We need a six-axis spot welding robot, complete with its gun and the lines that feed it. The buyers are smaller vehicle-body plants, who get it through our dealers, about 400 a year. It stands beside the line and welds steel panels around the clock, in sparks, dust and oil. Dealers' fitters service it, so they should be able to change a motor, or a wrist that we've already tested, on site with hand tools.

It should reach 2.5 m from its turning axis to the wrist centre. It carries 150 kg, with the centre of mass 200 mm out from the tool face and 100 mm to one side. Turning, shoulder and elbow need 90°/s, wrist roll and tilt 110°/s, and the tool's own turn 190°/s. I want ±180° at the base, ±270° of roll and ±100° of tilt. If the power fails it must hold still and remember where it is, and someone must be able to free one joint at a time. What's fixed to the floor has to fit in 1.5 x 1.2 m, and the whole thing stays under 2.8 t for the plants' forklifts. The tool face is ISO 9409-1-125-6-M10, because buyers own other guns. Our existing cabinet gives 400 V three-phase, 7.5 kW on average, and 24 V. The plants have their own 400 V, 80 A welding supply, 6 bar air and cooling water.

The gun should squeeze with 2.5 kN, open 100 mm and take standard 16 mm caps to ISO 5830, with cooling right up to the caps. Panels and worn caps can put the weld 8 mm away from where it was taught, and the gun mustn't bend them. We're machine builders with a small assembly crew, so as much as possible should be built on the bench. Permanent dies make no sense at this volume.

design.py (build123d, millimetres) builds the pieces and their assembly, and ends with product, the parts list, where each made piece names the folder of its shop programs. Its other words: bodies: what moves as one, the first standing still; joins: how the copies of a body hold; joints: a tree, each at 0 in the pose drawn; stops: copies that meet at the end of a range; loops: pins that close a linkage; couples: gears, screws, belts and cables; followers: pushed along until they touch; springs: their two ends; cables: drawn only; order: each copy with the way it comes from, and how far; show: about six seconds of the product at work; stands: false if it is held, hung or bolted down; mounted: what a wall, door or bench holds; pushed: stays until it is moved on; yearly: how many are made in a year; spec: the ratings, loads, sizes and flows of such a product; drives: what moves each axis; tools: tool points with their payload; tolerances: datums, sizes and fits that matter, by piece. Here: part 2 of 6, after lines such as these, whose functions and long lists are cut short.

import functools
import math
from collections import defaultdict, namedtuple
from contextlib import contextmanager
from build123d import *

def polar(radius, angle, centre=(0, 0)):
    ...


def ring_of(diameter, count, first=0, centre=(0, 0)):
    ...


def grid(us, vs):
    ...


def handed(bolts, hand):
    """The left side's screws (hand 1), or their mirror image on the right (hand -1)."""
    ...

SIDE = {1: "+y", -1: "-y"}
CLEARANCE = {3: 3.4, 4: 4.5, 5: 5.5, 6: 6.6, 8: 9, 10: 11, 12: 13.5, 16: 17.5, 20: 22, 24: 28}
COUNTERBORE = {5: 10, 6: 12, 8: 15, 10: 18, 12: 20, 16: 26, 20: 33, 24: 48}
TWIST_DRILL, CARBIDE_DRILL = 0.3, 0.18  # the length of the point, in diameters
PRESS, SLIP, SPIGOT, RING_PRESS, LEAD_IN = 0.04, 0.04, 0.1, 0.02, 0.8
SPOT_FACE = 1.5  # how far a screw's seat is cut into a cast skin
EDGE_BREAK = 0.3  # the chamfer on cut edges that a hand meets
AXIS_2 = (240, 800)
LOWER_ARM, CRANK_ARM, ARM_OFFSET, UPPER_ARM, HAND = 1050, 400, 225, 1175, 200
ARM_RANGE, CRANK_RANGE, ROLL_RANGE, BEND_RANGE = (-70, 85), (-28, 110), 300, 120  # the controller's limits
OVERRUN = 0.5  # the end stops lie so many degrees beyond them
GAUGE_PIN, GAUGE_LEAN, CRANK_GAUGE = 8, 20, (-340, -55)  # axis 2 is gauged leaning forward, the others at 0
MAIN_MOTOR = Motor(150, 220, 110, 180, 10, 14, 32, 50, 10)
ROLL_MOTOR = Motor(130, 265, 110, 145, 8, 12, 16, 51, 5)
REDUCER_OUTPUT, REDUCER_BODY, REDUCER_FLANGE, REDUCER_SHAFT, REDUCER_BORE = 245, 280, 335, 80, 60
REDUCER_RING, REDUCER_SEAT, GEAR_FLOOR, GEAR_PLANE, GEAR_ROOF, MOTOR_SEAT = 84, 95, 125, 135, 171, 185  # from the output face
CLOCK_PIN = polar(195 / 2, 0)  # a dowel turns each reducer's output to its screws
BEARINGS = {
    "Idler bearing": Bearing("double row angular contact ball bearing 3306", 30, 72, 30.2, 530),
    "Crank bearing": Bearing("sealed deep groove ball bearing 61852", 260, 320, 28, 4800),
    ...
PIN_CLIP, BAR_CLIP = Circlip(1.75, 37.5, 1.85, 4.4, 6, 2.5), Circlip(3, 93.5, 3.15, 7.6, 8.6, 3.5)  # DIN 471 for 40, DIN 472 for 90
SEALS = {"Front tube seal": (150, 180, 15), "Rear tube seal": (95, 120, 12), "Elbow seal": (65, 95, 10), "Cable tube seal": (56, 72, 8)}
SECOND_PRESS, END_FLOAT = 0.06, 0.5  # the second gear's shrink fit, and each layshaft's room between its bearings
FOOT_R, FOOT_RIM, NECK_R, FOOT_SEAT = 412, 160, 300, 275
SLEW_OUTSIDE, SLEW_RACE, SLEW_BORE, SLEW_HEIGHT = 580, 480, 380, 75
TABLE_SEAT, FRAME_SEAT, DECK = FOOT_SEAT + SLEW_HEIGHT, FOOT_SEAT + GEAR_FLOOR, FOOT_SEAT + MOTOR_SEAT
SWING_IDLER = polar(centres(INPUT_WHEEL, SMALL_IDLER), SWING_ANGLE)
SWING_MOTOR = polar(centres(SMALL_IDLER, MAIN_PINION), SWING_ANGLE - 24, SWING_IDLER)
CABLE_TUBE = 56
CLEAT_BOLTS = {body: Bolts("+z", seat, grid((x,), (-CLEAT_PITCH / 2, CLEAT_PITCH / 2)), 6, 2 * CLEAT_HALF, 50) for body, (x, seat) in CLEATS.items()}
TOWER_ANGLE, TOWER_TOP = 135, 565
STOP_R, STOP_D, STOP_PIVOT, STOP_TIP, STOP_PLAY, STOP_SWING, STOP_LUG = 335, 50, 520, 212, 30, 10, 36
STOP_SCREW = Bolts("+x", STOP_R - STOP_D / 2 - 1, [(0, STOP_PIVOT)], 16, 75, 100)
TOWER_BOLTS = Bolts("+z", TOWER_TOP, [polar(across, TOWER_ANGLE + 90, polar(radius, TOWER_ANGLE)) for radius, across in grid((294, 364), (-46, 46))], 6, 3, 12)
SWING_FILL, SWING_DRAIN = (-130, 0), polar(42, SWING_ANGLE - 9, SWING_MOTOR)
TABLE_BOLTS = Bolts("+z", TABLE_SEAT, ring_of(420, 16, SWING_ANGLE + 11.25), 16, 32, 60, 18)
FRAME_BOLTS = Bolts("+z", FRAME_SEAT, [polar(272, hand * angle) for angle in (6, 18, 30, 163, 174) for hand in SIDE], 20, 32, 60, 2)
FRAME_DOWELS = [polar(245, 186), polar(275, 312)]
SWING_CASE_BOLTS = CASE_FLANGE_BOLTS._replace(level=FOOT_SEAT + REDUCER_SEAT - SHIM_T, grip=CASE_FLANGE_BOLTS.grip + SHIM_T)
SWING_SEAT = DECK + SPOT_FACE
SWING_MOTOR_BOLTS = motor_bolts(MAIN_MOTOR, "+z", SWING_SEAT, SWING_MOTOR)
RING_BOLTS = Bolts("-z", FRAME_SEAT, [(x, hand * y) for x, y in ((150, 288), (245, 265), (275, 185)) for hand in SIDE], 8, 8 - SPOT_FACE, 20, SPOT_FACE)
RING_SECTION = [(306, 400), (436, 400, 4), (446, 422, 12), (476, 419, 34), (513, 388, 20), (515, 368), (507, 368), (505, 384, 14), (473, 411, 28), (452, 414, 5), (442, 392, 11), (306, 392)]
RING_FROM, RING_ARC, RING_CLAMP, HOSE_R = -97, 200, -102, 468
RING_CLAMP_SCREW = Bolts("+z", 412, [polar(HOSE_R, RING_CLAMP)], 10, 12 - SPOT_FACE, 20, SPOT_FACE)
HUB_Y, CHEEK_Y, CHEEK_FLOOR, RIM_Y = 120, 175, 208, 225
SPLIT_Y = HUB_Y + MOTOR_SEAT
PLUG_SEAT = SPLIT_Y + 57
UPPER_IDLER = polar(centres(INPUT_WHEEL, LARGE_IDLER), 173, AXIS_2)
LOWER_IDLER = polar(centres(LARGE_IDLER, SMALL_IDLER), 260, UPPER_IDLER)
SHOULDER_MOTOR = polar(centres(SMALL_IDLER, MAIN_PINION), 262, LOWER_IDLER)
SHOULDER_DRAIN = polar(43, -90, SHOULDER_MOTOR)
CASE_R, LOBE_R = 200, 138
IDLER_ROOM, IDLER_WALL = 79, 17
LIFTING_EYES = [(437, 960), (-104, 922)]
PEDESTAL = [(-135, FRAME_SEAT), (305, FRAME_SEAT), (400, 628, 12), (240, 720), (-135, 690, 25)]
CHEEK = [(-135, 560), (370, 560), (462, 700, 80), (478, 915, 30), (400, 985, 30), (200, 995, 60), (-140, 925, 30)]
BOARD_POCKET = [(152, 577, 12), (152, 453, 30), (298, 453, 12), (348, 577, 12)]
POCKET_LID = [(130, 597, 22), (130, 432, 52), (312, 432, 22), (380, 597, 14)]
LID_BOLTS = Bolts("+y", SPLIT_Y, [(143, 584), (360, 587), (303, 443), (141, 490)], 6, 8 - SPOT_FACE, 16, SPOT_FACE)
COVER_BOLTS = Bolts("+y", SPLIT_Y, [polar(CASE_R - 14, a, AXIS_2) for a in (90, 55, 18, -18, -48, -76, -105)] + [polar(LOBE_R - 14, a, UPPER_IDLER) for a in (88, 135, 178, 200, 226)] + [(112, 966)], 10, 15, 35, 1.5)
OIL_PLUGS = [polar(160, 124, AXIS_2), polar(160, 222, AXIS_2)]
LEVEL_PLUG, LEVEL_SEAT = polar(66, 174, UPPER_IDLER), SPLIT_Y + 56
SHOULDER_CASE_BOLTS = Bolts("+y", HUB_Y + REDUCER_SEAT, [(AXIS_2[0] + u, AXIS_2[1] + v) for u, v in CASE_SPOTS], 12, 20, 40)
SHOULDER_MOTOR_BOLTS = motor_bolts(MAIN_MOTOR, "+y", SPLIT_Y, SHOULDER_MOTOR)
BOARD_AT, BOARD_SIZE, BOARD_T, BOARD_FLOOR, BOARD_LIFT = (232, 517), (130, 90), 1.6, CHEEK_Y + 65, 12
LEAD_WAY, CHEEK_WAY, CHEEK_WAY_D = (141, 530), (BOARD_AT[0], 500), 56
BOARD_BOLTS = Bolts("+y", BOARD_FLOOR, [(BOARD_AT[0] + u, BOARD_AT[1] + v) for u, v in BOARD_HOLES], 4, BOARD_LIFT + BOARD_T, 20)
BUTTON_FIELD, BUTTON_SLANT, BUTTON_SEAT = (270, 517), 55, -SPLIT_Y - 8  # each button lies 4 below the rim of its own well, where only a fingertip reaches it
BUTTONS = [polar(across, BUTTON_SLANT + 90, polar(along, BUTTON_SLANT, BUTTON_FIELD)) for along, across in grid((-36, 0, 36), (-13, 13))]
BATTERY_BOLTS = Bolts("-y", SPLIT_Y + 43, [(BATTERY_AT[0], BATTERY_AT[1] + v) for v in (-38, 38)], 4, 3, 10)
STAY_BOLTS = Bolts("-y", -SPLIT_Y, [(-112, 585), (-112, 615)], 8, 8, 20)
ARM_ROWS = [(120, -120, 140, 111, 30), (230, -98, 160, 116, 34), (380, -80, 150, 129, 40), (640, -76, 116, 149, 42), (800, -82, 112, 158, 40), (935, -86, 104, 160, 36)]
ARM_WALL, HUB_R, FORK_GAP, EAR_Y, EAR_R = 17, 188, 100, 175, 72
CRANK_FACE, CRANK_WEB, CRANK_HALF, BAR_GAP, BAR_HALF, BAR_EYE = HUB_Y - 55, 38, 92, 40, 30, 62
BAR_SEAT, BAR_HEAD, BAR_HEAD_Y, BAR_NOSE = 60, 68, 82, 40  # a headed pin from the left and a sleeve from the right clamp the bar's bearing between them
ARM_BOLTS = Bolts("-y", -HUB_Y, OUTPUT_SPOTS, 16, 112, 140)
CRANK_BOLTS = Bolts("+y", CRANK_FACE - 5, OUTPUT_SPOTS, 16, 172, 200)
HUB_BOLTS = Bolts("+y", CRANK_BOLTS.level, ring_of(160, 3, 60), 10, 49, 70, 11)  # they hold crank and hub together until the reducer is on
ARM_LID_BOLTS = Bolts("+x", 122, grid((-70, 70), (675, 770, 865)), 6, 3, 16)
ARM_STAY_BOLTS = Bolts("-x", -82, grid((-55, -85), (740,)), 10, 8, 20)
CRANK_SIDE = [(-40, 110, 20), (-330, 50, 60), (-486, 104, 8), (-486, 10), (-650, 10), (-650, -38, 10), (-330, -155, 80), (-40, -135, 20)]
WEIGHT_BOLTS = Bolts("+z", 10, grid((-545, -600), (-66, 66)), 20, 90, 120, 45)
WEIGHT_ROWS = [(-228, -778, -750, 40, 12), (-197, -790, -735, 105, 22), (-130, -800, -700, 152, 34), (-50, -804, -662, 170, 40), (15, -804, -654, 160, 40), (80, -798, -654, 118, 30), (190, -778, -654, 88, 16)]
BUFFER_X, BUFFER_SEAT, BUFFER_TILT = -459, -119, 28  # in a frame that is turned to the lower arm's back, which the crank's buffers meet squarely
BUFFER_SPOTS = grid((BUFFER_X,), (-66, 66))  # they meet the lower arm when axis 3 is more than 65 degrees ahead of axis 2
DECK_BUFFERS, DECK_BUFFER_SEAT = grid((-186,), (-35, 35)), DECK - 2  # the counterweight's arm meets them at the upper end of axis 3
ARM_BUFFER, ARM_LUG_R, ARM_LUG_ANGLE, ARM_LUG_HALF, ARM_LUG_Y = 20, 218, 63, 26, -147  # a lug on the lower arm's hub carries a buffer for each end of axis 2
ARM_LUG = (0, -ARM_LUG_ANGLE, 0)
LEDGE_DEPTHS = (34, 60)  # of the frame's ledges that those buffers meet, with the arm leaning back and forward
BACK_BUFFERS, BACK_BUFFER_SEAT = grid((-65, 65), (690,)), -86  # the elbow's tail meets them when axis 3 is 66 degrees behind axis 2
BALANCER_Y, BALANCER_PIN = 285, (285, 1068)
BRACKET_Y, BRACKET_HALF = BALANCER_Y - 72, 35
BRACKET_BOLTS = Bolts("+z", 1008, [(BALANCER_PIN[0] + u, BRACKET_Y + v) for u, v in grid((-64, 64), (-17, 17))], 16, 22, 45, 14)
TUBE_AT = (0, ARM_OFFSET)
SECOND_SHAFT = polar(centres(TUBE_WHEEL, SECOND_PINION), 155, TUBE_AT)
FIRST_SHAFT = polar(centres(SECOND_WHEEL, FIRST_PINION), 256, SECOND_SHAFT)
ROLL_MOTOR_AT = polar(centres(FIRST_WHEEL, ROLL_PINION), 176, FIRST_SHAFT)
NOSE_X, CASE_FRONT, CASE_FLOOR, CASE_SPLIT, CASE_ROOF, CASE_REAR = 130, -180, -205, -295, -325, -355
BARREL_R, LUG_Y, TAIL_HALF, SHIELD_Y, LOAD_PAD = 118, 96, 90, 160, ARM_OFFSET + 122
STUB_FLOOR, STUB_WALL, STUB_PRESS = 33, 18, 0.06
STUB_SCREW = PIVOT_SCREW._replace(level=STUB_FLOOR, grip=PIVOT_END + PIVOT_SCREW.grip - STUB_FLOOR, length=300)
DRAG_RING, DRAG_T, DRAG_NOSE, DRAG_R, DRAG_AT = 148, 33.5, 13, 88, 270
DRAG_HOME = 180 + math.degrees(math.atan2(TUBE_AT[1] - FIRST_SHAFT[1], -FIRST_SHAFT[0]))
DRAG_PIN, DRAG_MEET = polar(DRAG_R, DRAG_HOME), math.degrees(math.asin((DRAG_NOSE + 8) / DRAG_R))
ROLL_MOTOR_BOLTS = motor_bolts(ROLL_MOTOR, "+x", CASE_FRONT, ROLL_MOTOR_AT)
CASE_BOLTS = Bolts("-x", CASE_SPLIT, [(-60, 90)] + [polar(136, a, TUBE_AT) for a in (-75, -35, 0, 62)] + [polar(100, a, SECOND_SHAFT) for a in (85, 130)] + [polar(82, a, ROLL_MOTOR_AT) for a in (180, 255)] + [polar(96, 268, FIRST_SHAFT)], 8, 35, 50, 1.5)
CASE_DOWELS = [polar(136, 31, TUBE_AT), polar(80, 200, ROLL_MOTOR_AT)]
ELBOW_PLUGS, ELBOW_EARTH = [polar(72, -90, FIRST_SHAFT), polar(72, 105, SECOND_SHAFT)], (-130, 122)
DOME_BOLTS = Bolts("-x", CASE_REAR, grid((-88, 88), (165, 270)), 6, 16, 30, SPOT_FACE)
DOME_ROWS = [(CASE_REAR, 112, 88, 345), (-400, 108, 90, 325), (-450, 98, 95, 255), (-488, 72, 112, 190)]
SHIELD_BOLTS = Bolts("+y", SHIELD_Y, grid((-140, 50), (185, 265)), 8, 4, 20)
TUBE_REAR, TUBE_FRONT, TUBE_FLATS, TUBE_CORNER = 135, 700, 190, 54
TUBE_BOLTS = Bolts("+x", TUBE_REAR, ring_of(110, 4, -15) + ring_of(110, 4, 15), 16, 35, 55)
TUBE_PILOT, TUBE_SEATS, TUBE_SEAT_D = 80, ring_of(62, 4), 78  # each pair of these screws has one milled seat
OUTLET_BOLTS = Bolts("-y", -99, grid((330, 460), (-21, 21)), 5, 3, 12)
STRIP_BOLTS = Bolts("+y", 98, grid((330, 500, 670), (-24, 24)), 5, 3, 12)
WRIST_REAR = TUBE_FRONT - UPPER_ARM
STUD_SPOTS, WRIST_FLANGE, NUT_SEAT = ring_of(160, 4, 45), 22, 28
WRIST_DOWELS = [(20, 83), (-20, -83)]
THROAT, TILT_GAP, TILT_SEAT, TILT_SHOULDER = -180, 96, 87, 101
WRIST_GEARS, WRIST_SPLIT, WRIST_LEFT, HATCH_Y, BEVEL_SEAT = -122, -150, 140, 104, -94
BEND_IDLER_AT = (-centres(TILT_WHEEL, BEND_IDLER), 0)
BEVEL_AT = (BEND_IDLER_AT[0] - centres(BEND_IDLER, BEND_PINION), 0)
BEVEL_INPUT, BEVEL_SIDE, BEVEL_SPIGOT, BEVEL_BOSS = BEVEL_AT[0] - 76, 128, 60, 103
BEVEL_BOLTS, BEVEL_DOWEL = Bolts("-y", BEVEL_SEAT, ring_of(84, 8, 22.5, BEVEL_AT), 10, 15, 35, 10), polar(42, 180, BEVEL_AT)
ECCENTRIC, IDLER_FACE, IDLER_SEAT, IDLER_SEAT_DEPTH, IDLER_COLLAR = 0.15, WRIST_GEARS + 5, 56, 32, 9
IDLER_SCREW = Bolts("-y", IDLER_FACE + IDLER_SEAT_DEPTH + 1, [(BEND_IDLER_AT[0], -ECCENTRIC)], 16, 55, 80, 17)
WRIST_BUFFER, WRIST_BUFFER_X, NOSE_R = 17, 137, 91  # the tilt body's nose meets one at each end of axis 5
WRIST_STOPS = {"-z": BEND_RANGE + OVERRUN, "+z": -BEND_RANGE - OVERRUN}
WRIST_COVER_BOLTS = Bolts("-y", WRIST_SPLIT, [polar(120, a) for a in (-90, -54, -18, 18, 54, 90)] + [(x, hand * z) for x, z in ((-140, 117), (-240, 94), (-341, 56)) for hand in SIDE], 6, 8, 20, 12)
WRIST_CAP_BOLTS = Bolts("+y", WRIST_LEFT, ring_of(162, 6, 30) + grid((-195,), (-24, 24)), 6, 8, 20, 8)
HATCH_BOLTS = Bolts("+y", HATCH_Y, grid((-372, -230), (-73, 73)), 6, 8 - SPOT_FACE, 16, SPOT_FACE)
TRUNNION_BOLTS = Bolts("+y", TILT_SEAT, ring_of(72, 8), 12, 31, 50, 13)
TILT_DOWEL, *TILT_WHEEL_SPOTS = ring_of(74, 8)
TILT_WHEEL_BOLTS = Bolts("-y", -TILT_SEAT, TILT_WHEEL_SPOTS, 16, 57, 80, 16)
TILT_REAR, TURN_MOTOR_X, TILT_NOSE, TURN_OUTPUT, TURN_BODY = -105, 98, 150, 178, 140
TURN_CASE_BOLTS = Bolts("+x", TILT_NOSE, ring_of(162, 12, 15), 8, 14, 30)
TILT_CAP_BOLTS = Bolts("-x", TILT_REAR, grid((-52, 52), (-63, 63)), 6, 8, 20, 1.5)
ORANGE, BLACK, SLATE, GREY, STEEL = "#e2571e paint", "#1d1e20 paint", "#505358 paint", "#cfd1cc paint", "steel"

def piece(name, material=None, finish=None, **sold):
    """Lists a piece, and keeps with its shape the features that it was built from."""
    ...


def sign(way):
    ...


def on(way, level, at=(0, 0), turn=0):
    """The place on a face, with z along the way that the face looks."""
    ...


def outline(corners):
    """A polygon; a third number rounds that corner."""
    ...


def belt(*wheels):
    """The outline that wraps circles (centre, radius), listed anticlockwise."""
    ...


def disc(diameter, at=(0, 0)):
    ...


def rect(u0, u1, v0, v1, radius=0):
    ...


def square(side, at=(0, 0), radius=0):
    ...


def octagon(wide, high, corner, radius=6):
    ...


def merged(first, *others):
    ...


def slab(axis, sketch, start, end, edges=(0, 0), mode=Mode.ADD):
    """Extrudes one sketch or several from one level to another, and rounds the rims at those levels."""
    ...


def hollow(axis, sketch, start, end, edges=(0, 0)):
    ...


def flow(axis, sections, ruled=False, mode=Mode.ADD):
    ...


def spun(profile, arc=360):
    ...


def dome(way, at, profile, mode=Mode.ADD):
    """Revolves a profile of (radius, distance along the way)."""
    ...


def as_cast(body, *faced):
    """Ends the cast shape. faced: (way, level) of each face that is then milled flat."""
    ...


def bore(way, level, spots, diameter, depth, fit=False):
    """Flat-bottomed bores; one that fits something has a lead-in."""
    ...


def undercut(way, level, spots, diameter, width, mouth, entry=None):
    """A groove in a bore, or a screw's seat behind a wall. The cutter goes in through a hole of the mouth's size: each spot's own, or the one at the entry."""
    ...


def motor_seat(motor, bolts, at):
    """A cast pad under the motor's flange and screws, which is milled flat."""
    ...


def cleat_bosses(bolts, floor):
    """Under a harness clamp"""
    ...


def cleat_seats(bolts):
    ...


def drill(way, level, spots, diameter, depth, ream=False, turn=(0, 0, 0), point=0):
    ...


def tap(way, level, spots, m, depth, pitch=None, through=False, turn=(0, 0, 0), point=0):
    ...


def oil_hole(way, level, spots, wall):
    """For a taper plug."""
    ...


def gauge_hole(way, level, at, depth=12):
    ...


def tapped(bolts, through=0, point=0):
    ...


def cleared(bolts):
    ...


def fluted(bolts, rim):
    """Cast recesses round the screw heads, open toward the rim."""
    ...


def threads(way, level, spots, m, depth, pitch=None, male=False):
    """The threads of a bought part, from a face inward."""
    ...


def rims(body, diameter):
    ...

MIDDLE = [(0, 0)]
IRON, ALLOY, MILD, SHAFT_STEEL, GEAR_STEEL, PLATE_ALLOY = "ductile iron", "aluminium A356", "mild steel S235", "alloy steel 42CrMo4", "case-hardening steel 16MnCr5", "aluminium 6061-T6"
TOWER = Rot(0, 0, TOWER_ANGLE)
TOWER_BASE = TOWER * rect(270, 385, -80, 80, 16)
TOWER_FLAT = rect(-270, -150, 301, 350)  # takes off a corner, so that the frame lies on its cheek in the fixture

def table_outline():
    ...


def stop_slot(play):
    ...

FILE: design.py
@piece("Turntable", IRON, ORANGE)
def make_turntable():
    under = TABLE_SEAT - 4
    with BuildPart() as table:
        slab("z", table_outline(), under, FRAME_SEAT)
        hollow("z", [stop_slot(STOP_PLAY), TOWER_FLAT], under, FRAME_SEAT)
        as_cast(table, ("-z", under), ("+z", FRAME_SEAT))
        bore("-z", under, MIDDLE, SLEW_RACE, 4, fit=True)
        bore("+z", FRAME_SEAT, MIDDLE, REDUCER_FLANGE + 3, FRAME_SEAT - SWING_CASE_BOLTS.level)
        bore("+z", SWING_CASE_BOLTS.level, MIDDLE, REDUCER_BODY, SWING_CASE_BOLTS.level - under, fit=True)
        bore("+z", FRAME_SEAT, [SWING_IDLER], 26, 27, fit=True)
        oil_hole("-z", under, [SWING_DRAIN], FRAME_SEAT - under)
        cleared(TABLE_BOLTS)
        tapped(SWING_CASE_BOLTS, through=SWING_CASE_BOLTS.level - TABLE_SEAT)
        tapped(FRAME_BOLTS, through=FRAME_SEAT - under)
        drill("+z", FRAME_SEAT, FRAME_DOWELS, 10, 14, ream=True)
        gauge_hole("-x", -NECK_R, (0, 375))
    return table.part


def gear_case_outline():
    return merged(belt((AXIS_2, CASE_R), (UPPER_IDLER, LOBE_R)), belt((UPPER_IDLER, 110), (LOWER_IDLER, 31), (OIL_PLUGS[1], 46)))


def idler_room(wall=0):
    return belt((UPPER_IDLER, IDLER_ROOM + wall), (LOWER_IDLER, IDLER_ROOM + wall))


def arm_ledges():
    """What the buffers on the lower arm's lug meet at both ends of axis 2."""
    near = ARM_LUG_HALF + ARM_BUFFER
    ledges = [Rot(0, 0, ARM_LUG_ANGLE - end - hand * OVERRUN) * rect(HUB_R + 8, ARM_LUG_R + 22, -hand * near, -hand * (near + depth), 5) for hand, end, depth in zip((-1, 1), ARM_RANGE, LEDGE_DEPTHS)]
    return [(Pos(*AXIS_2) * ledge & outline(CHEEK)).faces()[0] for ledge in ledges]


def frame_cheek():
    """The left cheek: pedestal, rim with two lifting eyes, and the gear case."""
    with BuildPart() as cheek:
        slab("y", merged(outline(CHEEK), *[disc(88, at) for at in LIFTING_EYES]), CHEEK_Y + 8, RIM_Y, (5, 5))
        slab("y", outline(PEDESTAL), CHEEK_Y, SPLIT_Y)
        slab("y", gear_case_outline(), CHEEK_Y, SPLIT_Y)
        slab("y", idler_room(IDLER_WALL), CHEEK_Y, SPLIT_Y)
        slab("y", rect(-132, -108, 744, 876, 10), RIM_Y - 5, RIM_Y + 4)
        for z in (718, 830):
            slab("z", outline([(-130, RIM_Y - 5), (-130, RIM_Y + 8), (-103, SPLIT_Y - 12), (-70, SPLIT_Y - 12), (-70, RIM_Y - 5)]), z, z + 12)
        slab("y", [disc(34, at) for at in COVER_BOLTS.spots], RIM_Y - 5, SPLIT_Y)
        slab("z", rect(198, 373, CHEEK_Y + 2, BRACKET_Y + BRACKET_HALF + 2, 4), 930, BRACKET_BOLTS.level)
        hollow("y", [disc(46, at) for at in LIFTING_EYES], CHEEK_Y - 1, RIM_Y + 1)
        hollow("y", disc(204, UPPER_IDLER), HUB_Y + GEAR_FLOOR + 3, SPLIT_Y, (5, 0))
        hollow("y", merged(idler_room(), belt((LOWER_IDLER, 60), (SHOULDER_MOTOR, 58))), HUB_Y + GEAR_FLOOR + 3, HUB_Y + GEAR_ROOF)
        slab("y", [disc(40, at) for at in (UPPER_IDLER, LOWER_IDLER)], HUB_Y + GEAR_FLOOR, HUB_Y + GEAR_PLANE + 3)
        hollow("y", outline(BOARD_POCKET), CHEEK_Y + 23, SPLIT_Y, (8, 0))
        slab("y", [disc(22, at) for at in BOARD_BOLTS.spots], CHEEK_Y + 17, BOARD_FLOOR + 3)
        hollow("y", outline([(-100, 480, 20), (120, 480, 20), (120, 630, 20), (60, 720, 60), (60, 915, 25), (-75, 880, 40)]), CHEEK_Y - 1, CHEEK_FLOOR, (0, 10))
        hollow("y", outline([(62, 492, 10), (112, 492, 10), (135, 598, 10), (165, 618, 8), (112, 664, 8), (62, 585, 20)]), CHEEK_Y - 1, SPLIT_Y - 26)  # cored
        hollow("y", rect(-116, -88, 484, 566, 12), CHEEK_Y - 1, SPLIT_Y - 24)  # cored
        hollow("y", disc(CHEEK_WAY_D, CHEEK_WAY), CHEEK_Y - 1, CHEEK_Y + 35)  # cable way
    return cheek.part


@piece("Frame", IRON, ORANGE)
def make_frame():
    cheek = frame_cheek()
    with BuildPart() as frame:
        slab("z", merged(table_outline(), rect(-135, 300, -RIM_Y, RIM_Y)), FRAME_SEAT, DECK)
        slab("y", outline([(292, FRAME_SEAT), PEDESTAL[1], (343, 500, 8), (310, 500, 8), (292, DECK)]), -RIM_Y, RIM_Y)
        flow("z", [(DECK, TOWER_BASE), (TOWER_TOP, TOWER * rect(280, 378, -60, 60, 16))])
        add(TOWER * on("+x", STOP_R, STOP_SCREW.spots[0]) * Solid.make_cylinder(19, STOP_SCREW.level + STOP_SCREW.grip - STOP_R))
        add([cheek, cheek.mirror(Plane.XZ)])
        slab("y", arm_ledges(), -CHEEK_FLOOR - 2, -HUB_Y - 8)
        hollow("z", [outline([(x, hand * y, 10) for x, y in ((-108, 278), (-108, 250), (-40, 235), (-10, 195), (110, 195), (110, 278))]) for hand in SIDE], FRAME_SEAT, DECK, (0, 8))
        hollow("z", [stop_slot(STOP_PLAY - 7), TOWER_FLAT], FRAME_SEAT, TOWER_TOP)
        hollow("z", merged(disc(330), belt((SWING_IDLER, 79), (SWING_MOTOR, 58))), FRAME_SEAT, FOOT_SEAT + GEAR_ROOF)
        hollow("y", outline([(-205, DECK + 1), (-310, DECK + 1), (-310, DECK - 26)]), -CRANK_HALF - 8, CRANK_HALF + 8)
        hollow("z", [disc(38, at) for at in FRAME_BOLTS.spots], FRAME_SEAT + FRAME_BOLTS.grip + FRAME_BOLTS.sink, DECK)
        motor_seat(MAIN_MOTOR, SWING_MOTOR_BOLTS, SWING_MOTOR)
        cleat_bosses(CLEAT_BOLTS["frame"], DECK)
        as_cast(frame, ("-z", FRAME_SEAT), ("+y", SPLIT_Y), ("-y", -SPLIT_Y), ("+z", BRACKET_BOLTS.level))
        for hand, way in SIDE.items():
            boss = hand * (HUB_Y + GEAR_PLANE)
            bore(way, hand * SPLIT_Y, [AXIS_2], REDUCER_FLANGE + 5, MOTOR_SEAT - REDUCER_SEAT)
            bore(way, hand * SHOULDER_CASE_BOLTS.level, [AXIS_2], REDUCER_BODY, 40, fit=True)
            bore(way, hand * SPLIT_Y, [SHOULDER_MOTOR], MAIN_MOTOR.pilot, 16, fit=True)
            bore(way, hand * SPLIT_Y, [LOWER_IDLER], 42, MOTOR_SEAT - GEAR_ROOF, fit=True)
            bore(way, boss + hand * 3, [UPPER_IDLER, LOWER_IDLER], 41.6, 3)
            bore(way, boss, [UPPER_IDLER, LOWER_IDLER], 26, 37, fit=True)
            bore(way, hand * (BOARD_FLOOR + 3), BOARD_BOLTS.spots, 12, 3)
            tapped(handed(COVER_BOLTS, hand), point=TWIST_DRILL)
            for bolts in (SHOULDER_CASE_BOLTS, SHOULDER_MOTOR_BOLTS, LID_BOLTS, BOARD_BOLTS, BRACKET_BOLTS):
                tapped(handed(bolts, hand))
            oil_hole(SIDE[-hand], hand * CHEEK_FLOOR, [SHOULDER_DRAIN], HUB_Y + GEAR_FLOOR + 3 - CHEEK_FLOOR)
            drill(way, hand * RIM_Y, [polar(218, a, AXIS_2) for a in (-13, -5, 3, 11, 24)], 9, RIM_Y - CHEEK_Y - 8)
            drill(way, hand * (RIM_Y + 4), grid((-121,), (760, 810, 860)), 9, RIM_Y - CHEEK_Y - 4)
        gauge_hole("-y", -RIM_Y, polar(ARM_LUG_R, ARM_LUG_ANGLE - GAUGE_LEAN, AXIS_2), RIM_Y - CHEEK_Y - 8)
        gauge_hole("+y", RIM_Y, (AXIS_2[0] + CRANK_GAUGE[0], AXIS_2[1] + CRANK_GAUGE[1]), RIM_Y - CHEEK_Y - 8)
        bore("+z", DECK, DECK_BUFFERS, 42, DECK - DECK_BUFFER_SEAT)
        tap("+z", DECK_BUFFER_SEAT, DECK_BUFFERS, 8, 24)
        cleat_seats(CLEAT_BOLTS["frame"])
        bore("+z", SWING_SEAT, [SWING_MOTOR], MAIN_MOTOR.pilot, 16, fit=True)
        bore("-z", FOOT_SEAT + GEAR_ROOF, MIDDLE, CABLE_TUBE + 4, 14, fit=True)
        bore("-z", FOOT_SEAT + GEAR_ROOF, [SWING_IDLER], 42, 14, fit=True)
        cleared(FRAME_BOLTS)
        drill("-z", FRAME_SEAT, FRAME_DOWELS, 10, 14, ream=True)
        for bolts in (SWING_MOTOR_BOLTS, RING_BOLTS, STAY_BOLTS, TOWER_BOLTS):
            tapped(bolts)
        drill("+x", STOP_SCREW.level + STOP_SCREW.grip, STOP_SCREW.spots, STOP_SCREW.m + 0.5, STOP_SCREW.grip - STOP_D, turn=(0, 0, TOWER_ANGLE))
        tap("+x", STOP_SCREW.level, STOP_SCREW.spots, STOP_SCREW.m, 35, through=True, turn=(0, 0, TOWER_ANGLE))
        oil_hole("+z", DECK, [SWING_FILL], MOTOR_SEAT - GEAR_ROOF)
        chamfer(rims(frame, 9), EDGE_BREAK)  # the fixture holes stay open
    return frame.part


def gear_cover(hand):
    def bulge(at, profile, mode=Mode.ADD):
        dome(way, at, [(r, SPLIT_Y + height, *corner) for r, height, *corner in profile], mode)
    way = SIDE[hand]
    with BuildPart() as cover:
        bulge(AXIS_2, [(0, 0), (CASE_R - 3, 0), (CASE_R - 5, 31, 30), (112, 86, 30), (98, 88), (94, 95, 4), (0, 95)])
        bulge(UPPER_IDLER, [(0, 0), (LOBE_R - 3, 0), (LOBE_R - 5, 33, 24), (54, 53, 6), (48, 75, 7), (0, 75)])
        slab("y", merged(gear_case_outline(), *[disc(34, at) for at in COVER_BOLTS.spots]), hand * SPLIT_Y, hand * (SPLIT_Y + COVER_BOLTS.grip + COVER_BOLTS.sink), (0, 1))
        bulge(LOWER_IDLER, [(0, 0), (30.5, 0), (29, 41, 7), (0, 41)])
        for at in OIL_PLUGS:
            bulge(at, [(0, 0), (29, 0), (25, 63, 4), (0, 63)])
        bulge(LEVEL_PLUG, [(0, 0), (18, 0), (15, LEVEL_SEAT - SPLIT_Y, 2), (0, LEVEL_SEAT - SPLIT_Y)])
        slab("y", [Pos(*at) * Rot(0, 0, angle) * rect(radius - 20, radius + 14, -18, 18, 5) for at, radius, angle in ((UPPER_IDLER, LOBE_R, 155), (AXIS_2, CASE_R, 72))], hand * (SPLIT_Y + 4), hand * (SPLIT_Y + 15), (1, 1))  # to prise it off
        bulge(AXIS_2, [(0, 0), (172, 0), (170, 33, 15), (100, 79, 20), (0, 81)], Mode.SUBTRACT)
        bulge(UPPER_IDLER, [(22, 0), (104, 0), (102, 27, 8), (25, 43, 6)], Mode.SUBTRACT)
        fluted(handed(COVER_BOLTS, hand), belt((AXIS_2, CASE_R), (UPPER_IDLER, LOBE_R)))
        as_cast(cover, (SIDE[-hand], hand * SPLIT_Y))
        cleared(handed(COVER_BOLTS, hand))
        chamfer(rims(cover, COUNTERBORE[COVER_BOLTS.m]).group_by(Axis((0, 0, 0), (0, hand, 0)))[-1], EDGE_BREAK)
        bore(way, hand * (PLUG_SEAT + 10), OIL_PLUGS, 32, 10)
        tap(way, hand * PLUG_SEAT, OIL_PLUGS, 20, 26, 1.5, through=True)
        oil_hole(way, hand * LEVEL_SEAT, [LEVEL_PLUG], 25)
        drill(way, hand * (SPLIT_Y + 95), [AXIS_2], 6, 3)
    return cover.part


@piece("Left gear cover", "cast iron", ORANGE)
def make_left_gear_cover():
    return gear_cover(1)


@piece("Right gear cover", "cast iron", ORANGE)
def make_right_gear_cover():
    return gear_cover(-1)


def lead_notch(hand):
    hollow("y", Pos(*LEAD_WAY) * merged(rect(-21, 29, -15, 15), rect(-4, 4, -19, 19)), hand * SPLIT_Y, hand * (SPLIT_Y + 14))


@piece("Board cover", ALLOY, ORANGE)
def make_board_cover():
    def hump(inset, front):
        return outline([(150 + inset, 580 - inset, 30 - inset), (150 + inset, 450 + inset, 40 - inset), (front - 50 - inset, 450 + inset, 20 - inset), (front - inset, 580 - inset, 20 - inset)])
    with BuildPart() as cover:
        flow("y", [(SPLIT_Y + 8, hump(0, 354)), (SPLIT_Y + 60, hump(4, 300))])
        fillet(cover.edges().group_by(Axis.Y)[-1], 10)
        slab("y", outline(POCKET_LID), SPLIT_Y, SPLIT_Y + 8)
        flow("y", [(SPLIT_Y, hump(6, 354)), (SPLIT_Y + 53, hump(11, 302))], mode=Mode.SUBTRACT)
        slab("y", [disc(14, at) for at in BATTERY_BOLTS.spots], BATTERY_BOLTS.level, SPLIT_Y + 55)
        lead_notch(1)
        as_cast(cover, ("-y", SPLIT_Y))
        cleared(LID_BOLTS)
        tapped(BATTERY_BOLTS)
    return cover.part


@piece("Button cover", ALLOY, ORANGE)
def make_button_cover():
    field = belt(*[(polar(along, BUTTON_SLANT, BUTTON_FIELD), 29) for along in (-45, 45)])
    with BuildPart() as cover:
        slab("y", outline(POCKET_LID), -SPLIT_Y, -SPLIT_Y - 20, (0, 5))
        hollow("y", outline(BOARD_POCKET), -SPLIT_Y, -SPLIT_Y - 12, (0, 4))
        slab("y", field, BUTTON_SEAT + 6, -SPLIT_Y - 14)
        hollow("y", field, -SPLIT_Y - 18, -SPLIT_Y - 21)
        lead_notch(-1)
        as_cast(cover, ("+y", -SPLIT_Y))
        cleared(handed(LID_BOLTS._replace(sink=20 - LID_BOLTS.grip), -1))
        bore("-y", -SPLIT_Y - 18, BUTTONS, 22, SPLIT_Y + 18 + BUTTON_SEAT)
        tap("-y", BUTTON_SEAT, BUTTONS, 12, 6, 1, through=True)
    return cover.part


@piece("Guard ring", ALLOY, "#3a3c40 paint")
def make_guard_ring():
    clamp, under = RING_CLAMP_SCREW.spots[0], RING_CLAMP_SCREW.level
    with BuildPart() as guard:
        add(Rot(0, 0, RING_FROM) * spun(RING_SECTION, RING_ARC))
        slab("z", belt((clamp, 20), (polar(HOSE_R, RING_FROM + 3), 20)), under, under + RING_CLAMP_SCREW.grip + RING_CLAMP_SCREW.sink)
        as_cast(guard)
        cleared(RING_BOLTS)
        cleared(RING_CLAMP_SCREW)
    return guard.part


@piece("Balancer bracket", IRON, ORANGE)
def make_balancer_bracket():
    """Drawn about its pin; the same piece serves both sides."""
    foot = BRACKET_BOLTS.level - BALANCER_PIN[1]
    with BuildPart() as bracket:
        slab("y", outline([(-86, foot), (86, foot), (86, foot + 24, 6), (44, foot + 34, 15), (28, 36, 28), (-28, 36, 28), (-44, foot + 34, 15), (-86, foot + 24, 6)]), -BRACKET_HALF, BRACKET_HALF)
        as_cast(bracket, ("-z", foot), ("+y", BRACKET_HALF))
        bore("+y", BRACKET_HALF, MIDDLE, 40, 2 * BRACKET_HALF, fit=True)
        cleared(BRACKET_BOLTS._replace(level=foot, spots=[(x - BALANCER_PIN[0], y - BRACKET_Y) for x, y in BRACKET_BOLTS.spots]))
    return bracket.part


@piece("Lower arm", IRON, ORANGE)
def make_lower_arm():
    def sections(wall):
        return [(z, rect(rear + wall, front - wall, wall - half, half - wall, corner - wall / 2)) for z, rear, front, half, corner in ARM_ROWS]
    elbow, gap = (0, LOWER_ARM), CRANK_FACE + 5
    crotch = [(-200, 800), (-60, 845, 30), (40, 925, 30), (200, 925), (200, 1200), (-200, 1200)]
    with BuildPart() as room:
        flow("z", sections(ARM_WALL))
        slab("y", outline([(-200, 385), (-85, 385), (-5, 268), (14, 232), (200, 232), (200, 905), (48, 905), (-52, 825), (-200, 778)]), -200, 200, mode=Mode.INTERSECT)
    with BuildPart() as arm:
        flow("z", sections(0))
        slab("y", disc(2 * HUB_R), -HUB_Y - 5, HUB_Y - 2, (8, 6))
        for hand in SIDE:
            slab("y", belt(((10, 890), 88), (elbow, EAR_R + 2)), hand * (FORK_GAP - 10), hand * (EAR_Y - 20), (0, 10))
            slab("y", disc(2 * EAR_R - 4, elbow), hand * (EAR_Y - 30), hand * EAR_Y, (0, 4))
        hollow("y", outline([(-250, -250), (250, -250), (250, 212), (0, 212, 30), (-95, 360), (-250, 360)]), -gap, gap)
        hollow("y", outline([(-130, 205), (-22, 248, 8), (-93, 364), (-130, 364)]), -CRANK_HALF - 3, CRANK_HALF + 3)  # the crank's fork folds in here
        hollow("y", outline(crotch), -FORK_GAP, FORK_GAP)
        slab("x", rect(-84, 84, 660, 880, 20), 100, ARM_LID_BOLTS.level)
        slab("x", rect(-104, -36, 718, 762, 10), -70, ARM_STAY_BOLTS.level)
        slab("x", [disc(46, at) for at in BACK_BUFFERS], -70, BACK_BUFFER_SEAT)
        slab("y", Rot(0, 0, ARM_LUG_ANGLE) * rect(HUB_R - 28, ARM_LUG_R + 22, -ARM_LUG_HALF, ARM_LUG_HALF, 4), -100, ARM_LUG_Y - 21)
        add(room.part, mode=Mode.SUBTRACT)
        hollow("x", rect(-56, 56, 690, 850, 25), 80, 130)
        hollow("z", rect(12, 110, -55, 55, 25), 200, 250)  # cable ways
        hollow("z", rect(20, 85, -60, 60, 25), 870, 940)
        as_cast(arm, ("+y", EAR_Y), ("-y", -EAR_Y))
        bore("-y", -HUB_Y - 5, MIDDLE, REDUCER_OUTPUT + SPIGOT, 5, fit=True)
        bore("-y", -HUB_Y, MIDDLE, 130, HUB_Y - gap)
        bore("+y", HUB_Y - 2, MIDDLE, BEARINGS["Crank bearing"].outside - RING_PRESS, 38, fit=True)  # deeper than the bearing sits, as the two reducers fix arm and crank endwise
        bore("+y", HUB_Y - 40, MIDDLE, 304, 10)
        drill("-y", -HUB_Y, [CLOCK_PIN], 10, 14, ream=True)
        gauge_hole("-y", ARM_LUG_Y - 21, polar(ARM_LUG_R, ARM_LUG_ANGLE))
        tap("+z", ARM_LUG_HALF, [(ARM_LUG_R, ARM_LUG_Y)], 10, 2 * ARM_LUG_HALF, through=True, turn=ARM_LUG)
        tap("-x", BACK_BUFFER_SEAT, BACK_BUFFERS, 10, 19)
        for hand, way in SIDE.items():
            bore(way, hand * EAR_Y, [elbow], BEARINGS["Elbow bearing"].outside - RING_PRESS, 50, fit=True)
            bore(way, hand * (EAR_Y - 50), [elbow], SEALS["Elbow seal"][1], 25, fit=True)
            drill(way, hand * (HUB_Y + 5), [polar(173, a) for a in (200, 270, 340)], 9, HUB_Y + 5 - gap)  # fixture holes
            drill(way, hand * (EAR_Y - 14), grid((-45, 55), (962,)), 9, EAR_Y - 14 - FORK_GAP)
        for bolts in (ARM_BOLTS, ARM_LID_BOLTS, ARM_STAY_BOLTS):
            tapped(bolts)
    return arm.part


def bar_seat(way, half, at):
    bore(way, sign(way) * half, [at], BAR_HEAD + 1, half - BAR_HEAD_Y)
    bore(way, sign(way) * BAR_HEAD_Y, [at], BAR_SEAT, BAR_HEAD_Y - BAR_GAP, fit=True)

@piece("Crank", IRON, ORANGE)
def make_crank():
    pin = (-CRANK_ARM, 0)
    with BuildPart() as crank:
        slab("y", outline([(x, z - 6 * (z == WEIGHT_BOLTS.level), *r) for x, z, *r in CRANK_SIDE]), -CRANK_HALF, CRANK_HALF, (5, 5))
        hollow("z", outline([(0, CRANK_FACE - CRANK_WEB), (-110, CRANK_FACE - CRANK_WEB, 40), (-180, -CRANK_FACE, 30), (-250, -CRANK_FACE, 30), (-295, -CRANK_HALF - 1), (0, -CRANK_HALF - 1)]), -200, 200)
        hollow("z", outline([(0, CRANK_FACE), (-250, CRANK_FACE, 30), (-295, CRANK_HALF + 1), (0, CRANK_HALF + 1)]), -200, 200)
        hollow("x", [outline([(hand * CRANK_FACE, -170), (hand * CRANK_FACE, -108), (hand * (CRANK_HALF + 1), -70), (hand * (CRANK_HALF + 1), -170)]) for hand in SIDE], -660, -240)
        hollow("y", outline([(-80, 120), (-228, 120), (-228, -118, 15), (-80, -108)]), -CRANK_HALF, CRANK_FACE - CRANK_WEB)
        hollow("y", outline([(-265, 120), (-265, 16), (-220, 37), (-220, 120)]), -BAR_GAP, CRANK_FACE - CRANK_WEB)  # the bar lies here at full reach
        slab("y", disc(296), CRANK_FACE - CRANK_WEB, CRANK_FACE, (8, 0))
        slab("z", rect(-630, -515, -85, 85, 10), 0, WEIGHT_BOLTS.level)
        hollow("y", outline([(-255, 200), (-255, -105, 30), (-420, -95, 60), (-660, -15), (-660, 200)]), -BAR_GAP, BAR_GAP)
        seat = (Rot(0, BUFFER_TILT, 0) * Pos(BUFFER_X, 0, BUFFER_SEAT)).position
        slab("z", [disc(40, (seat.X, y)) for _, y in BUFFER_SPOTS], 80, seat.Z + 15)
        hollow("y", Rot(0, 0, -BUFFER_TILT) * rect(BUFFER_X - 25, BUFFER_X + 25, BUFFER_SEAT, BUFFER_SEAT + 30), -CRANK_HALF, CRANK_HALF)
        as_cast(crank, ("+z", WEIGHT_BOLTS.level))
        bore("+y", CRANK_FACE, MIDDLE, 250, 5, fit=True)
        bore("+y", CRANK_BOLTS.level, MIDDLE, 130, CRANK_WEB - 5)
        for way in SIDE.values():
            bar_seat(way, CRANK_HALF, pin)
        tapped(CRANK_BOLTS, through=CRANK_WEB - 5)
        tapped(WEIGHT_BOLTS)
        tapped(HUB_BOLTS)
        drill("+y", CRANK_BOLTS.level, [CLOCK_PIN], 10, 14, ream=True)
        gauge_hole("+y", CRANK_HALF, CRANK_GAUGE)
        tap("+z", BUFFER_SEAT, BUFFER_SPOTS, 8, 24, turn=(0, BUFFER_TILT, 0))
        drill("+y", CRANK_HALF, [(-455, 65), (-460, -45)], 9, CRANK_HALF - BAR_GAP)  # fixture holes
        drill("+y", CRANK_FACE, grid((-185,), (20, -85)), 9, CRANK_WEB)
        drill("-y", -CRANK_HALF, [(-455, 65), (-460, -45)], 9, CRANK_HALF - BAR_GAP)
    return crank.part


@piece("Counterweight", "cast iron", ORANGE)
def make_counterweight():
    seat = WEIGHT_BOLTS.level
    with BuildPart() as weight:
        flow("z", [(z, rect(rear, front, -half, half, corner)) for z, rear, front, half, corner in WEIGHT_ROWS])
        slab("z", rect(-740, -490, -CRANK_HALF, CRANK_HALF, 8), seat + 4, 185)
        slab("z", rect(-625, -515, -85, 85, 10), seat, seat + 6)
        hollow("y", outline([(-480, 102), (-480, 220), (-830, 220), (-830, 186)]), -200, 200)
        hollow("y", outline([(-480, 0), (-480, 220), (-830, 220), (-830, 48), (-640, 0)]), -BAR_GAP, BAR_GAP)
        hollow("x", [belt(((hand * y, -135), 9), ((hand * y, top), 9)) for y, top in ((35, -15), (104, 55)) for hand in SIDE], -755, -640)  # cored from the front
        as_cast(weight, ("-z", seat))
        cleared(WEIGHT_BOLTS)
    return weight.part


@piece("Parallel bar", IRON, ORANGE)
def make_parallel_bar():
    ends, ring = [(0, 0), (0, LOWER_ARM)], BEARINGS["Bar bearing"]
    half = [(36, 0), (34, 24, 4), (23, 24, 4), (19, 13, 3), (8, 13, 3), (5, 22, 3), (-5, 22, 3), (-8, 13, 3), (-19, 13, 3), (-23, 24, 4), (-34, 24, 4)]
    with BuildPart() as bar:
        slab("z", outline(half + [(-x, -y, *r) for x, y, *r in half]), 0, LOWER_ARM)
        for at in ends:
            dome("+y", at, [(0, -BAR_HALF), (BAR_EYE - 2, -BAR_HALF, 4), (BAR_EYE, 0), (BAR_EYE - 2, BAR_HALF, 4), (0, BAR_HALF)])
        slab("z", square(2 * BAR_EYE - 5), -BAR_EYE - 1, LOWER_ARM + BAR_EYE + 1, mode=Mode.INTERSECT)  # flats for the vises
        as_cast(bar, ("+y", BAR_HALF))
        bore("+y", BAR_HALF, ends, ring.outside - RING_PRESS, BAR_HALF + 14, fit=True)
        bore("+y", -14, ends, 80, BAR_HALF - 14)
        undercut("+y", ring.width / 2 + BAR_CLIP.slot, ends, BAR_CLIP.groove, BAR_CLIP.slot, ring.outside)
    return bar.part


def roll_case_outline(wall):
    return belt((TUBE_AT, 127 + wall), (SECOND_SHAFT, 91 + wall), (ROLL_MOTOR_AT, 94 if wall else 62), (FIRST_SHAFT, 87 + wall))


def drag_lugs():
    ends = [Rot(0, 0, DRAG_HOME + hand * (ROLL_RANGE + OVERRUN + DRAG_MEET)) * outline([(r, hand * (DRAG_NOSE + thick), 3) for r, thick in ((DRAG_RING / 2 + 5, 0), (108, 0), (108, 15), (DRAG_RING / 2 + 5, 22))]) for hand in SIDE]
    return [Pos(*TUBE_AT) * lug for lug in ends]


@piece("Elbow housing", IRON, ORANGE)
def make_elbow_housing():
    pin, shafts = (-CRANK_ARM, 0), [FIRST_SHAFT, SECOND_SHAFT]
    keel = [(92, 170), (-285, 170), (-285, 54, 8), (-458, 54, 54), (-458, -60, 56), (-394, -60, 30), (-225, 19, 30), (-112, 19, 30), (-50, -60, 50), (60, -60, 55), (92, 20, 60)]
    with BuildPart() as housing:
        dome("+x", TUBE_AT, [(0, CASE_FLOOR), (BARREL_R, CASE_FLOOR), (BARREL_R, 60, 10), (BARREL_R + 6, 70, 10), (BARREL_R + 6, 100, 12), (112, NOSE_X), (0, NOSE_X)])
        slab("y", outline(keel), -TAIL_HALF, TAIL_HALF, (6, 6))
        slab("x", roll_case_outline(18), CASE_SPLIT, CASE_FRONT, (0, 9))
        slab("y", rect(CASE_SPLIT + 4, CASE_FRONT - 11, 154, 234, 8), -335, -351)  # a pad to stand on in the fixture
        slab("y", disc(112), -LUG_Y, LUG_Y, (4, 4))
        slab("y", [disc(34, at) for at in SHIELD_BOLTS.spots], 95, SHIELD_Y)
        slab("y", belt(((-298, 40), 7), ((-314, -8), 7)), -TAIL_HALF - 5, TAIL_HALF + 5, (3, 3))
        slab("z", rect(-140, 30, -48, 48, 12), ARM_OFFSET + 100, LOAD_PAD, (0, 2))
        hollow("x", roll_case_outline(0), CASE_SPLIT, CASE_FLOOR, (0, 3))
        slab("x", drag_lugs(), CASE_FLOOR, CASE_FLOOR - 22)
        dome("+x", TUBE_AT, [(0, -165), (100, -165, 12), (100, 62, 12), (0, 62)], Mode.SUBTRACT)
        hollow("y", outline([(-470, 68), (-285, 68), (-285, 49), (-205, 5), (-205, -80), (-470, -80)]), -BAR_GAP, BAR_GAP)
        hollow("y", outline([(-238, 42, 15), (70, 42, 15), (70, 100, 15), (-165, 100, 15), (-195, 80, 15), (-238, 80, 15)]), -70, 70, (8, 8))
        hollow("y", outline([(-85, 60), (-85, 20, 15), (-38, -38, 20), (45, -38, 20), (66, 15, 15), (66, 60)]), STUB_WALL - STUB_FLOOR, STUB_FLOOR - STUB_WALL)
        hollow("x", rect(-45, 45, 46, 96, 14), 55, 100)
        hollow("y", rect(-150, -90, 50, 92, 16), 60, 100)  # cable way
        hollow("x", square(200), -452, -470)  # a flat to stand on in the fixture
        motor_seat(ROLL_MOTOR, ROLL_MOTOR_BOLTS, ROLL_MOTOR_AT)
        as_cast(housing, ("-x", CASE_SPLIT), ("+x", NOSE_X), ("+y", LUG_Y), ("-y", -LUG_Y), ("+y", SHIELD_Y))
        bore("+x", NOSE_X, [TUBE_AT], BEARINGS["Front tube bearing"].outside - RING_PRESS, 52, fit=True)
        bore("+x", NOSE_X - 52, [TUBE_AT], 166, 16)
        bore("-x", CASE_FLOOR, [TUBE_AT], BEARINGS["Rear tube bearing"].outside - RING_PRESS, 25, fit=True)
        bore("-x", CASE_FRONT, [TUBE_AT], 138, 15)
        bore("-x", CASE_FLOOR, shafts, BEARINGS["Layshaft bearing"].outside - RING_PRESS, 15, fit=True)
        bore("-x", CASE_FLOOR + 15, shafts, 44, 2)
        bore("-x", CASE_FLOOR, [ROLL_MOTOR_AT], ROLL_MOTOR.pilot, 25, fit=True)
        for hand, way in SIDE.items():
            bore(way, hand * LUG_Y, MIDDLE, 65, LUG_Y - STUB_FLOOR, fit=True)
            tap(way, hand * STUB_FLOOR, MIDDLE, STUB_SCREW.m, STUB_WALL, through=True)
            bar_seat(way, TAIL_HALF, pin)
            drill(way, hand * TAIL_HALF, [(-325, 25), (-350, -18)], 9, TAIL_HALF - BAR_GAP)
            drill(way, hand * TAIL_HALF, grid((-60, 42), (78,)), 9, TAIL_HALF - 70)
        tap("+y", TAIL_HALF, [ELBOW_EARTH], 6, 11)
        tap("+z", LOAD_PAD, grid((-120, 10), (-32, 32)), 10, 15)  # for the user's equipment
        gauge_hole("+z", ARM_OFFSET + BARREL_R + 6, (85, 0))
        drill("-x", CASE_SPLIT, CASE_DOWELS, 10, 14, ream=True)
        drill("+x", CASE_FRONT, CASE_BOLTS.spots[2:], 6.8, CASE_FRONT - CASE_SPLIT - 20)  # drilled on through for the fixture
        for bolts in (CASE_BOLTS, ROLL_MOTOR_BOLTS, SHIELD_BOLTS):
            tapped(bolts)
    return housing.part


@piece("Elbow gear cover", ALLOY, ORANGE)
def make_elbow_gear_cover():
    shafts = [FIRST_SHAFT, SECOND_SHAFT]
    with BuildPart() as cover:
        slab("x", roll_case_outline(18), CASE_SPLIT, CASE_REAR, (0, 16))
        hollow("x", roll_case_outline(0), CASE_SPLIT, CASE_ROOF, (0, 3))
        fluted(CASE_BOLTS, roll_case_outline(18))
        as_cast(cover, ("+x", CASE_SPLIT), ("-x", CASE_REAR))
        bore("+x", CASE_ROOF, shafts, BEARINGS["Layshaft bearing"].outside - RING_PRESS, 15 + END_FLOAT, fit=True)
        bore("+x", CASE_ROOF - 15 - END_FLOAT, shafts, 44, 2)
        bore("-x", CASE_REAR, [TUBE_AT], SEALS["Rear tube seal"][1], 14, fit=True)
        bore("-x", CASE_REAR + 14, [TUBE_AT], 100, 16)
        drill("+x", CASE_SPLIT, CASE_DOWELS, 10, 14, ream=True)
        oil_hole("-x", CASE_REAR, ELBOW_PLUGS, CASE_ROOF - CASE_REAR)
        cleared(CASE_BOLTS)
        tapped(DOME_BOLTS)
    return cover.part


@piece("Cable dome", ALLOY, ORANGE)
def make_cable_dome():
    def sections(wall):
        rows = [(max(x, DOME_ROWS[-1][0] + wall), half - wall, low + wall, high - 1.6 * wall) for x, half, low, high in DOME_ROWS]
        return [(x, outline([(-half, low, 18), (half, low, 18), (half, high, 0.55 * half), (-half, high, 0.55 * half)])) for x, half, low, high in rows]

    def flutes(radius):
        return [belt(((y, z), radius), ((1.4 * y, z), radius)) for y, z in DOME_BOLTS.spots]
    with BuildPart() as room:
        flow("x", sections(7))
        hollow("x", flutes(15), CASE_REAR, -500)
    with BuildPart() as cover:
        flow("x", sections(0))
        fillet(cover.edges().group_by(Axis.X)[0], 8)
        add(room.part, mode=Mode.SUBTRACT)
        hollow("x", flutes(8), CASE_REAR - DOME_BOLTS.grip - DOME_BOLTS.sink, -500)
        hollow("y", rect(CASE_REAR - 42, CASE_REAR + 20, 195, 240, 14), 90, 120)  # cable way
        as_cast(cover, ("+x", CASE_REAR))
        cleared(DOME_BOLTS)
    return cover.part


def motor_way(corner):
    """The opening through which the axis 5 motor reaches into the arm tube."""
    return octagon(150, 150, corner, 3)


@piece("Arm tube", IRON, ORANGE, threads=threads("+x", TUBE_FRONT, STUD_SPOTS, 16, 28))
def make_arm_tube():
    seat = TUBE_BOLTS.level + TUBE_BOLTS.grip
    with BuildPart() as arm:
        slab("x", octagon(TUBE_FLATS, TUBE_FLATS, TUBE_CORNER, 14), TUBE_REAR + 10, TUBE_FRONT)
        dome("+x", (0, 0), [(0, TUBE_REAR), (111, TUBE_REAR), (111, 158, 15), (90, 232), (0, 232)])
        slab("z", rect(275, 380, -34, 34, 8), 88, TUBE_FLATS / 2 + 4)
        slab("y", rect(318, 472, -31, 31, 8), -88, OUTLET_BOLTS.level)
        slab("y", rect(315, 685, -33, 33, 8), 88, STRIP_BOLTS.level)
        hollow("x", octagon(TUBE_FLATS - 26, TUBE_FLATS - 26, 46, 14), seat + SPOT_FACE, TUBE_FRONT - 40, (8, 8))
        hollow("x", motor_way(64), TUBE_FRONT - 45, TUBE_FRONT)
        hollow("y", rect(338, 452, -13, 13, 10), -105, -70)
        hollow("y", rect(350, 640, -14, 14, 12), 70, 105)
        as_cast(arm, ("-x", TUBE_REAR), ("+x", TUBE_FRONT))
        bore("-x", TUBE_REAR, MIDDLE, TUBE_PILOT, TUBE_BOLTS.grip + SPOT_FACE, fit=True)
        drill("-x", TUBE_BOLTS.level, TUBE_BOLTS.spots, CLEARANCE[16], TUBE_BOLTS.grip + SPOT_FACE)
        undercut("-x", seat, TUBE_SEATS, TUBE_SEAT_D, 2 * SPOT_FACE, TUBE_PILOT, (0, 0))
        tap("+x", TUBE_FRONT, STUD_SPOTS, 16, 28)
        drill("+x", TUBE_FRONT, WRIST_DOWELS, 10, 14, ream=True)
        tap("+z", TUBE_FLATS / 2 + 4, grid((290, 365), (-22, 22)), 8, 11)  # for the user's equipment
        tap("-y", -TUBE_FLATS / 2, grid((600, 675), (-22, 22)), 6, 8)
        gauge_hole("+z", 111, (145, 0))
        tapped(OUTLET_BOLTS)
        tapped(STRIP_BOLTS)
    return arm.part


def wrist_case_outline(inset):
    return belt(((0, 0), 128 - inset), ((-140, 0), 125 - inset), ((-312, 38), 42 - inset), ((-312, -38), 42 - inset), ((-140, 0), 125 - inset))


def wrist_cap_outline():
    return merged(disc(180), rect(-210, 0, -36, 36, 10))


@piece("Wrist fork", IRON, ORANGE)
def make_wrist_fork():
    neck, chest = octagon(TUBE_FLATS, TUBE_FLATS, TUBE_CORNER, 14), octagon(200, 214, 26, 14)
    with BuildPart() as fork:
        flow("x", [(WRIST_REAR, neck), (-435, neck), (-385, chest), (THROAT, chest)], ruled=True)
        slab("y", wrist_case_outline(0), -70, WRIST_SPLIT, (14, 0))
        flow("y", [(y, belt(((0, 0), nose), ((-190, high), 22), ((-190, -high), 22))) for y, nose, high in ((70, 93, 84), (108, 93, 76), (WRIST_LEFT - 5, 91, 18))], ruled=True)
        slab("y", wrist_cap_outline(), 110, WRIST_LEFT)
        slab("y", rect(-386, -216, -82, 82, 16), 80, HATCH_Y)
        hollow("z", rect(THROAT, 200, -TILT_GAP, TILT_GAP, 14), -150, 150)
        slab("y", [Rot(0, 0, -end) * rect(WRIST_BUFFER_X - 15, WRIST_BUFFER_X + 15, sign(way) * (NOSE_R + WRIST_BUFFER), sign(way) * 148) for way, end in WRIST_STOPS.items()], -16, 16)
        slab("z", rect(-335, -235, -45, 45, 12), 100, 112, (0, 3))
        hollow("x", rect(-90, 86, -88, 88, 24), -378, THROAT - 12, (6, 6))
        slab("y", disc(86, BEND_IDLER_AT), -TILT_GAP - 4, -69, (0, 4))
        slab("y", disc(40, BEND_IDLER_AT), -TILT_GAP - 4, -44, (0, 4))
        hollow("x", motor_way(72), WRIST_REAR, -370)
        hollow("x", rect(60, 84, -14, 14, 6), -405, -370)  # for the leads of motor 6
        hollow("y", rect(-376, -224, -67, 67, 8), 70, HATCH_Y)
        hollow("y", wrist_case_outline(15), WRIST_GEARS + 3, WRIST_SPLIT)
        hollow("x", [belt((at, 20), ((2 * at[0], 2 * at[1]), 62)) for at in STUD_SPOTS], WRIST_REAR + WRIST_FLANGE + SPOT_FACE, -412)  # a ring spanner swings 60 degrees in each
        hollow("y", rect(-204, -60, -11, 11, 6), 124, WRIST_LEFT)  # cable way
        hollow("z", outline([(-206, 70), (-188, 70), (-188, 104), (-150, 126), (-150, WRIST_LEFT), (-206, WRIST_LEFT)]), -12, 12)
        hollow("x", square(300), 124, 130)  # a flat to stand on in the fixture
        as_cast(fork, ("-y", WRIST_SPLIT), ("+y", WRIST_LEFT), ("-x", WRIST_REAR))
        bore("-y", WRIST_GEARS + 3, MIDDLE, BEARINGS["Tilt bearing"].outside - RING_PRESS, 18, fit=True)
        bore("+y", WRIST_LEFT, MIDDLE, BEARINGS["Tilt bearing"].outside - RING_PRESS, WRIST_LEFT - TILT_SHOULDER, fit=True)
        for hand, way in SIDE.items():
            bore(way, hand * TILT_SHOULDER, MIDDLE, 128, TILT_SHOULDER - TILT_GAP)
        bore("+y", BEVEL_SEAT + 4, [BEVEL_AT], BEVEL_BOSS + 1, 4)
        bore("-y", WRIST_GEARS + 3, [BEVEL_AT], BEVEL_SPIGOT, 29, fit=True)
        bore("-y", WRIST_GEARS + 3, IDLER_SCREW.spots, 82, 2)
        bore("-y", IDLER_FACE, IDLER_SCREW.spots, IDLER_SEAT, IDLER_SEAT_DEPTH + 1, fit=True)
        tapped(IDLER_SCREW)
        drill("-y", WRIST_GEARS + 3, [BEVEL_DOWEL], 10, BEVEL_SEAT - WRIST_GEARS - 3, ream=True)
        for way, end in WRIST_STOPS.items():
            tap("+z" if way == "-z" else "-z", sign(way) * (NOSE_R + WRIST_BUFFER), [(WRIST_BUFFER_X, 0)], 6, 14, turn=(0, end, 0))
        gauge_hole("+z", 128, (-20, -107))
        cleared(BEVEL_BOLTS)
        bore("-x", WRIST_REAR, STUD_SPOTS, CLEARANCE[16], WRIST_FLANGE + SPOT_FACE)
        undercut("-x", WRIST_REAR + WRIST_FLANGE, STUD_SPOTS, NUT_SEAT, 2 * SPOT_FACE, CLEARANCE[16])
        drill("+x", THROAT, ring_of(88, 4, 45), 9, 12)  # fixture holes
        drill("-x", WRIST_REAR, WRIST_DOWELS, 10, 14, ream=True)
        drill("+y", -TILT_GAP, WRIST_COVER_BOLTS.spots[:8], 5, -WRIST_SPLIT - TILT_GAP - 15)  # drilled on through for the fixture
        for bolts in (WRIST_COVER_BOLTS, WRIST_CAP_BOLTS, HATCH_BOLTS):
            tapped(bolts)
    return fork.part


@piece("Wrist gear cover", ALLOY, ORANGE)
def make_wrist_gear_cover():
    with BuildPart() as cover:
        slab("y", wrist_case_outline(0), WRIST_SPLIT, WRIST_SPLIT - 10, (0, 3))
        slab("y", wrist_case_outline(8), WRIST_SPLIT, WRIST_SPLIT - 19, (0, 7))
        slab("y", disc(168), WRIST_SPLIT, WRIST_SPLIT - 22, (0, 2))
        hollow("y", wrist_case_outline(15), WRIST_SPLIT, WRIST_SPLIT - 12.5)
        as_cast(cover, ("+y", WRIST_SPLIT))
        cleared(WRIST_COVER_BOLTS)
    return cover.part


@piece("Wrist side cover", ALLOY, ORANGE)
def make_wrist_side_cover():
    with BuildPart() as cover:
        slab("y", wrist_cap_outline(), WRIST_LEFT, WRIST_LEFT + 10)
        slab("y", disc(178), WRIST_LEFT, WRIST_LEFT + 16, (0, 5))
        hollow("y", disc(140), WRIST_LEFT, WRIST_LEFT + 10, (0, 4))
        as_cast(cover, ("-y", WRIST_LEFT))
        cleared(WRIST_CAP_BOLTS)
    return cover.part


@piece("Wrist hatch", ALLOY, ORANGE)
def make_wrist_hatch():
    with BuildPart() as hatch:
        slab("y", rect(-386, -216, -82, 82, 16), HATCH_Y, HATCH_Y + 8, (0, 2))
        flow("y", [(HATCH_Y + 8, rect(-380, -219, -52, 52, 10)), (WRIST_LEFT, rect(-262, -222, -34, 34, 10))])
        flow("y", [(HATCH_Y, rect(-368, -227, -46, 46, 6)), (WRIST_LEFT - 7, rect(-260, -229, -28, 28, 6))], mode=Mode.SUBTRACT)
        as_cast(hatch, ("-y", HATCH_Y))
        cleared(HATCH_BOLTS)
        tap("+y", HATCH_Y + 8, grid((-290, -330), (-64, 64)), 6, 8, through=True)  # for hose clips
    return hatch.part


@piece("Tilt body", IRON, ORANGE)
def make_tilt_body():
    with BuildPart() as body:
        dome("+y", (0, 0), [(0, -92), (66, -92), (68, -84), (118, -84, 5), (118, -64, 8), (86, -45, 16), (80, 84, 10), (66, 84), (64, 92), (0, 92)])
        flow("x", [(TILT_REAR, rect(-63, 63, -74, 74, 14)), (-60, rect(-63, 63, -100, 100, 26)), (30, rect(-60, 60, -102, 102, 26)), (100, rect(-58, 58, -74, 74, 26))], ruled=True)
        dome("+x", (0, 0), [(0, 55), (70, 55), (NOSE_R, 95, 25), (NOSE_R, TILT_NOSE), (0, TILT_NOSE)])
        flow("x", [(TILT_REAR, rect(-50, 50, -56, 56, 12)), (-55, rect(-52, 52, -84, 84, 14)), (25, rect(-50, 50, -86, 86, 14)), (100, rect(-50, 50, -52, 52, 12))], ruled=True, mode=Mode.SUBTRACT)
        hollow("x", square(250), TILT_REAR, TILT_REAR - 30)
        dome("+y", (0, 0), [(0, 46), (36, 46), (16, 63), (0, 63)], Mode.SUBTRACT)  # the leads part here, round the motor
        as_cast(body, ("+x", TILT_NOSE), ("+y", 92), ("-y", -92))
        bore("+x", TILT_NOSE, MIDDLE, TURN_BODY, 55, fit=True)
        for hand, way in SIDE.items():
            bore(way, hand * 92, MIDDLE, 100 + SLIP, 92 - TILT_SEAT, fit=True)
        bore("+y", TILT_SEAT, MIDDLE, 36, 30)
        drill("-y", -TILT_SEAT, [TILT_DOWEL], 16, 22, ream=True)
        gauge_hole("+z", 117.5, (-20, -75))
        gauge_hole("-z", -NOSE_R, (115, 0))
        for bolts in (TRUNNION_BOLTS, TILT_WHEEL_BOLTS, TURN_CASE_BOLTS, TILT_CAP_BOLTS):
            tapped(bolts)
    return body.part
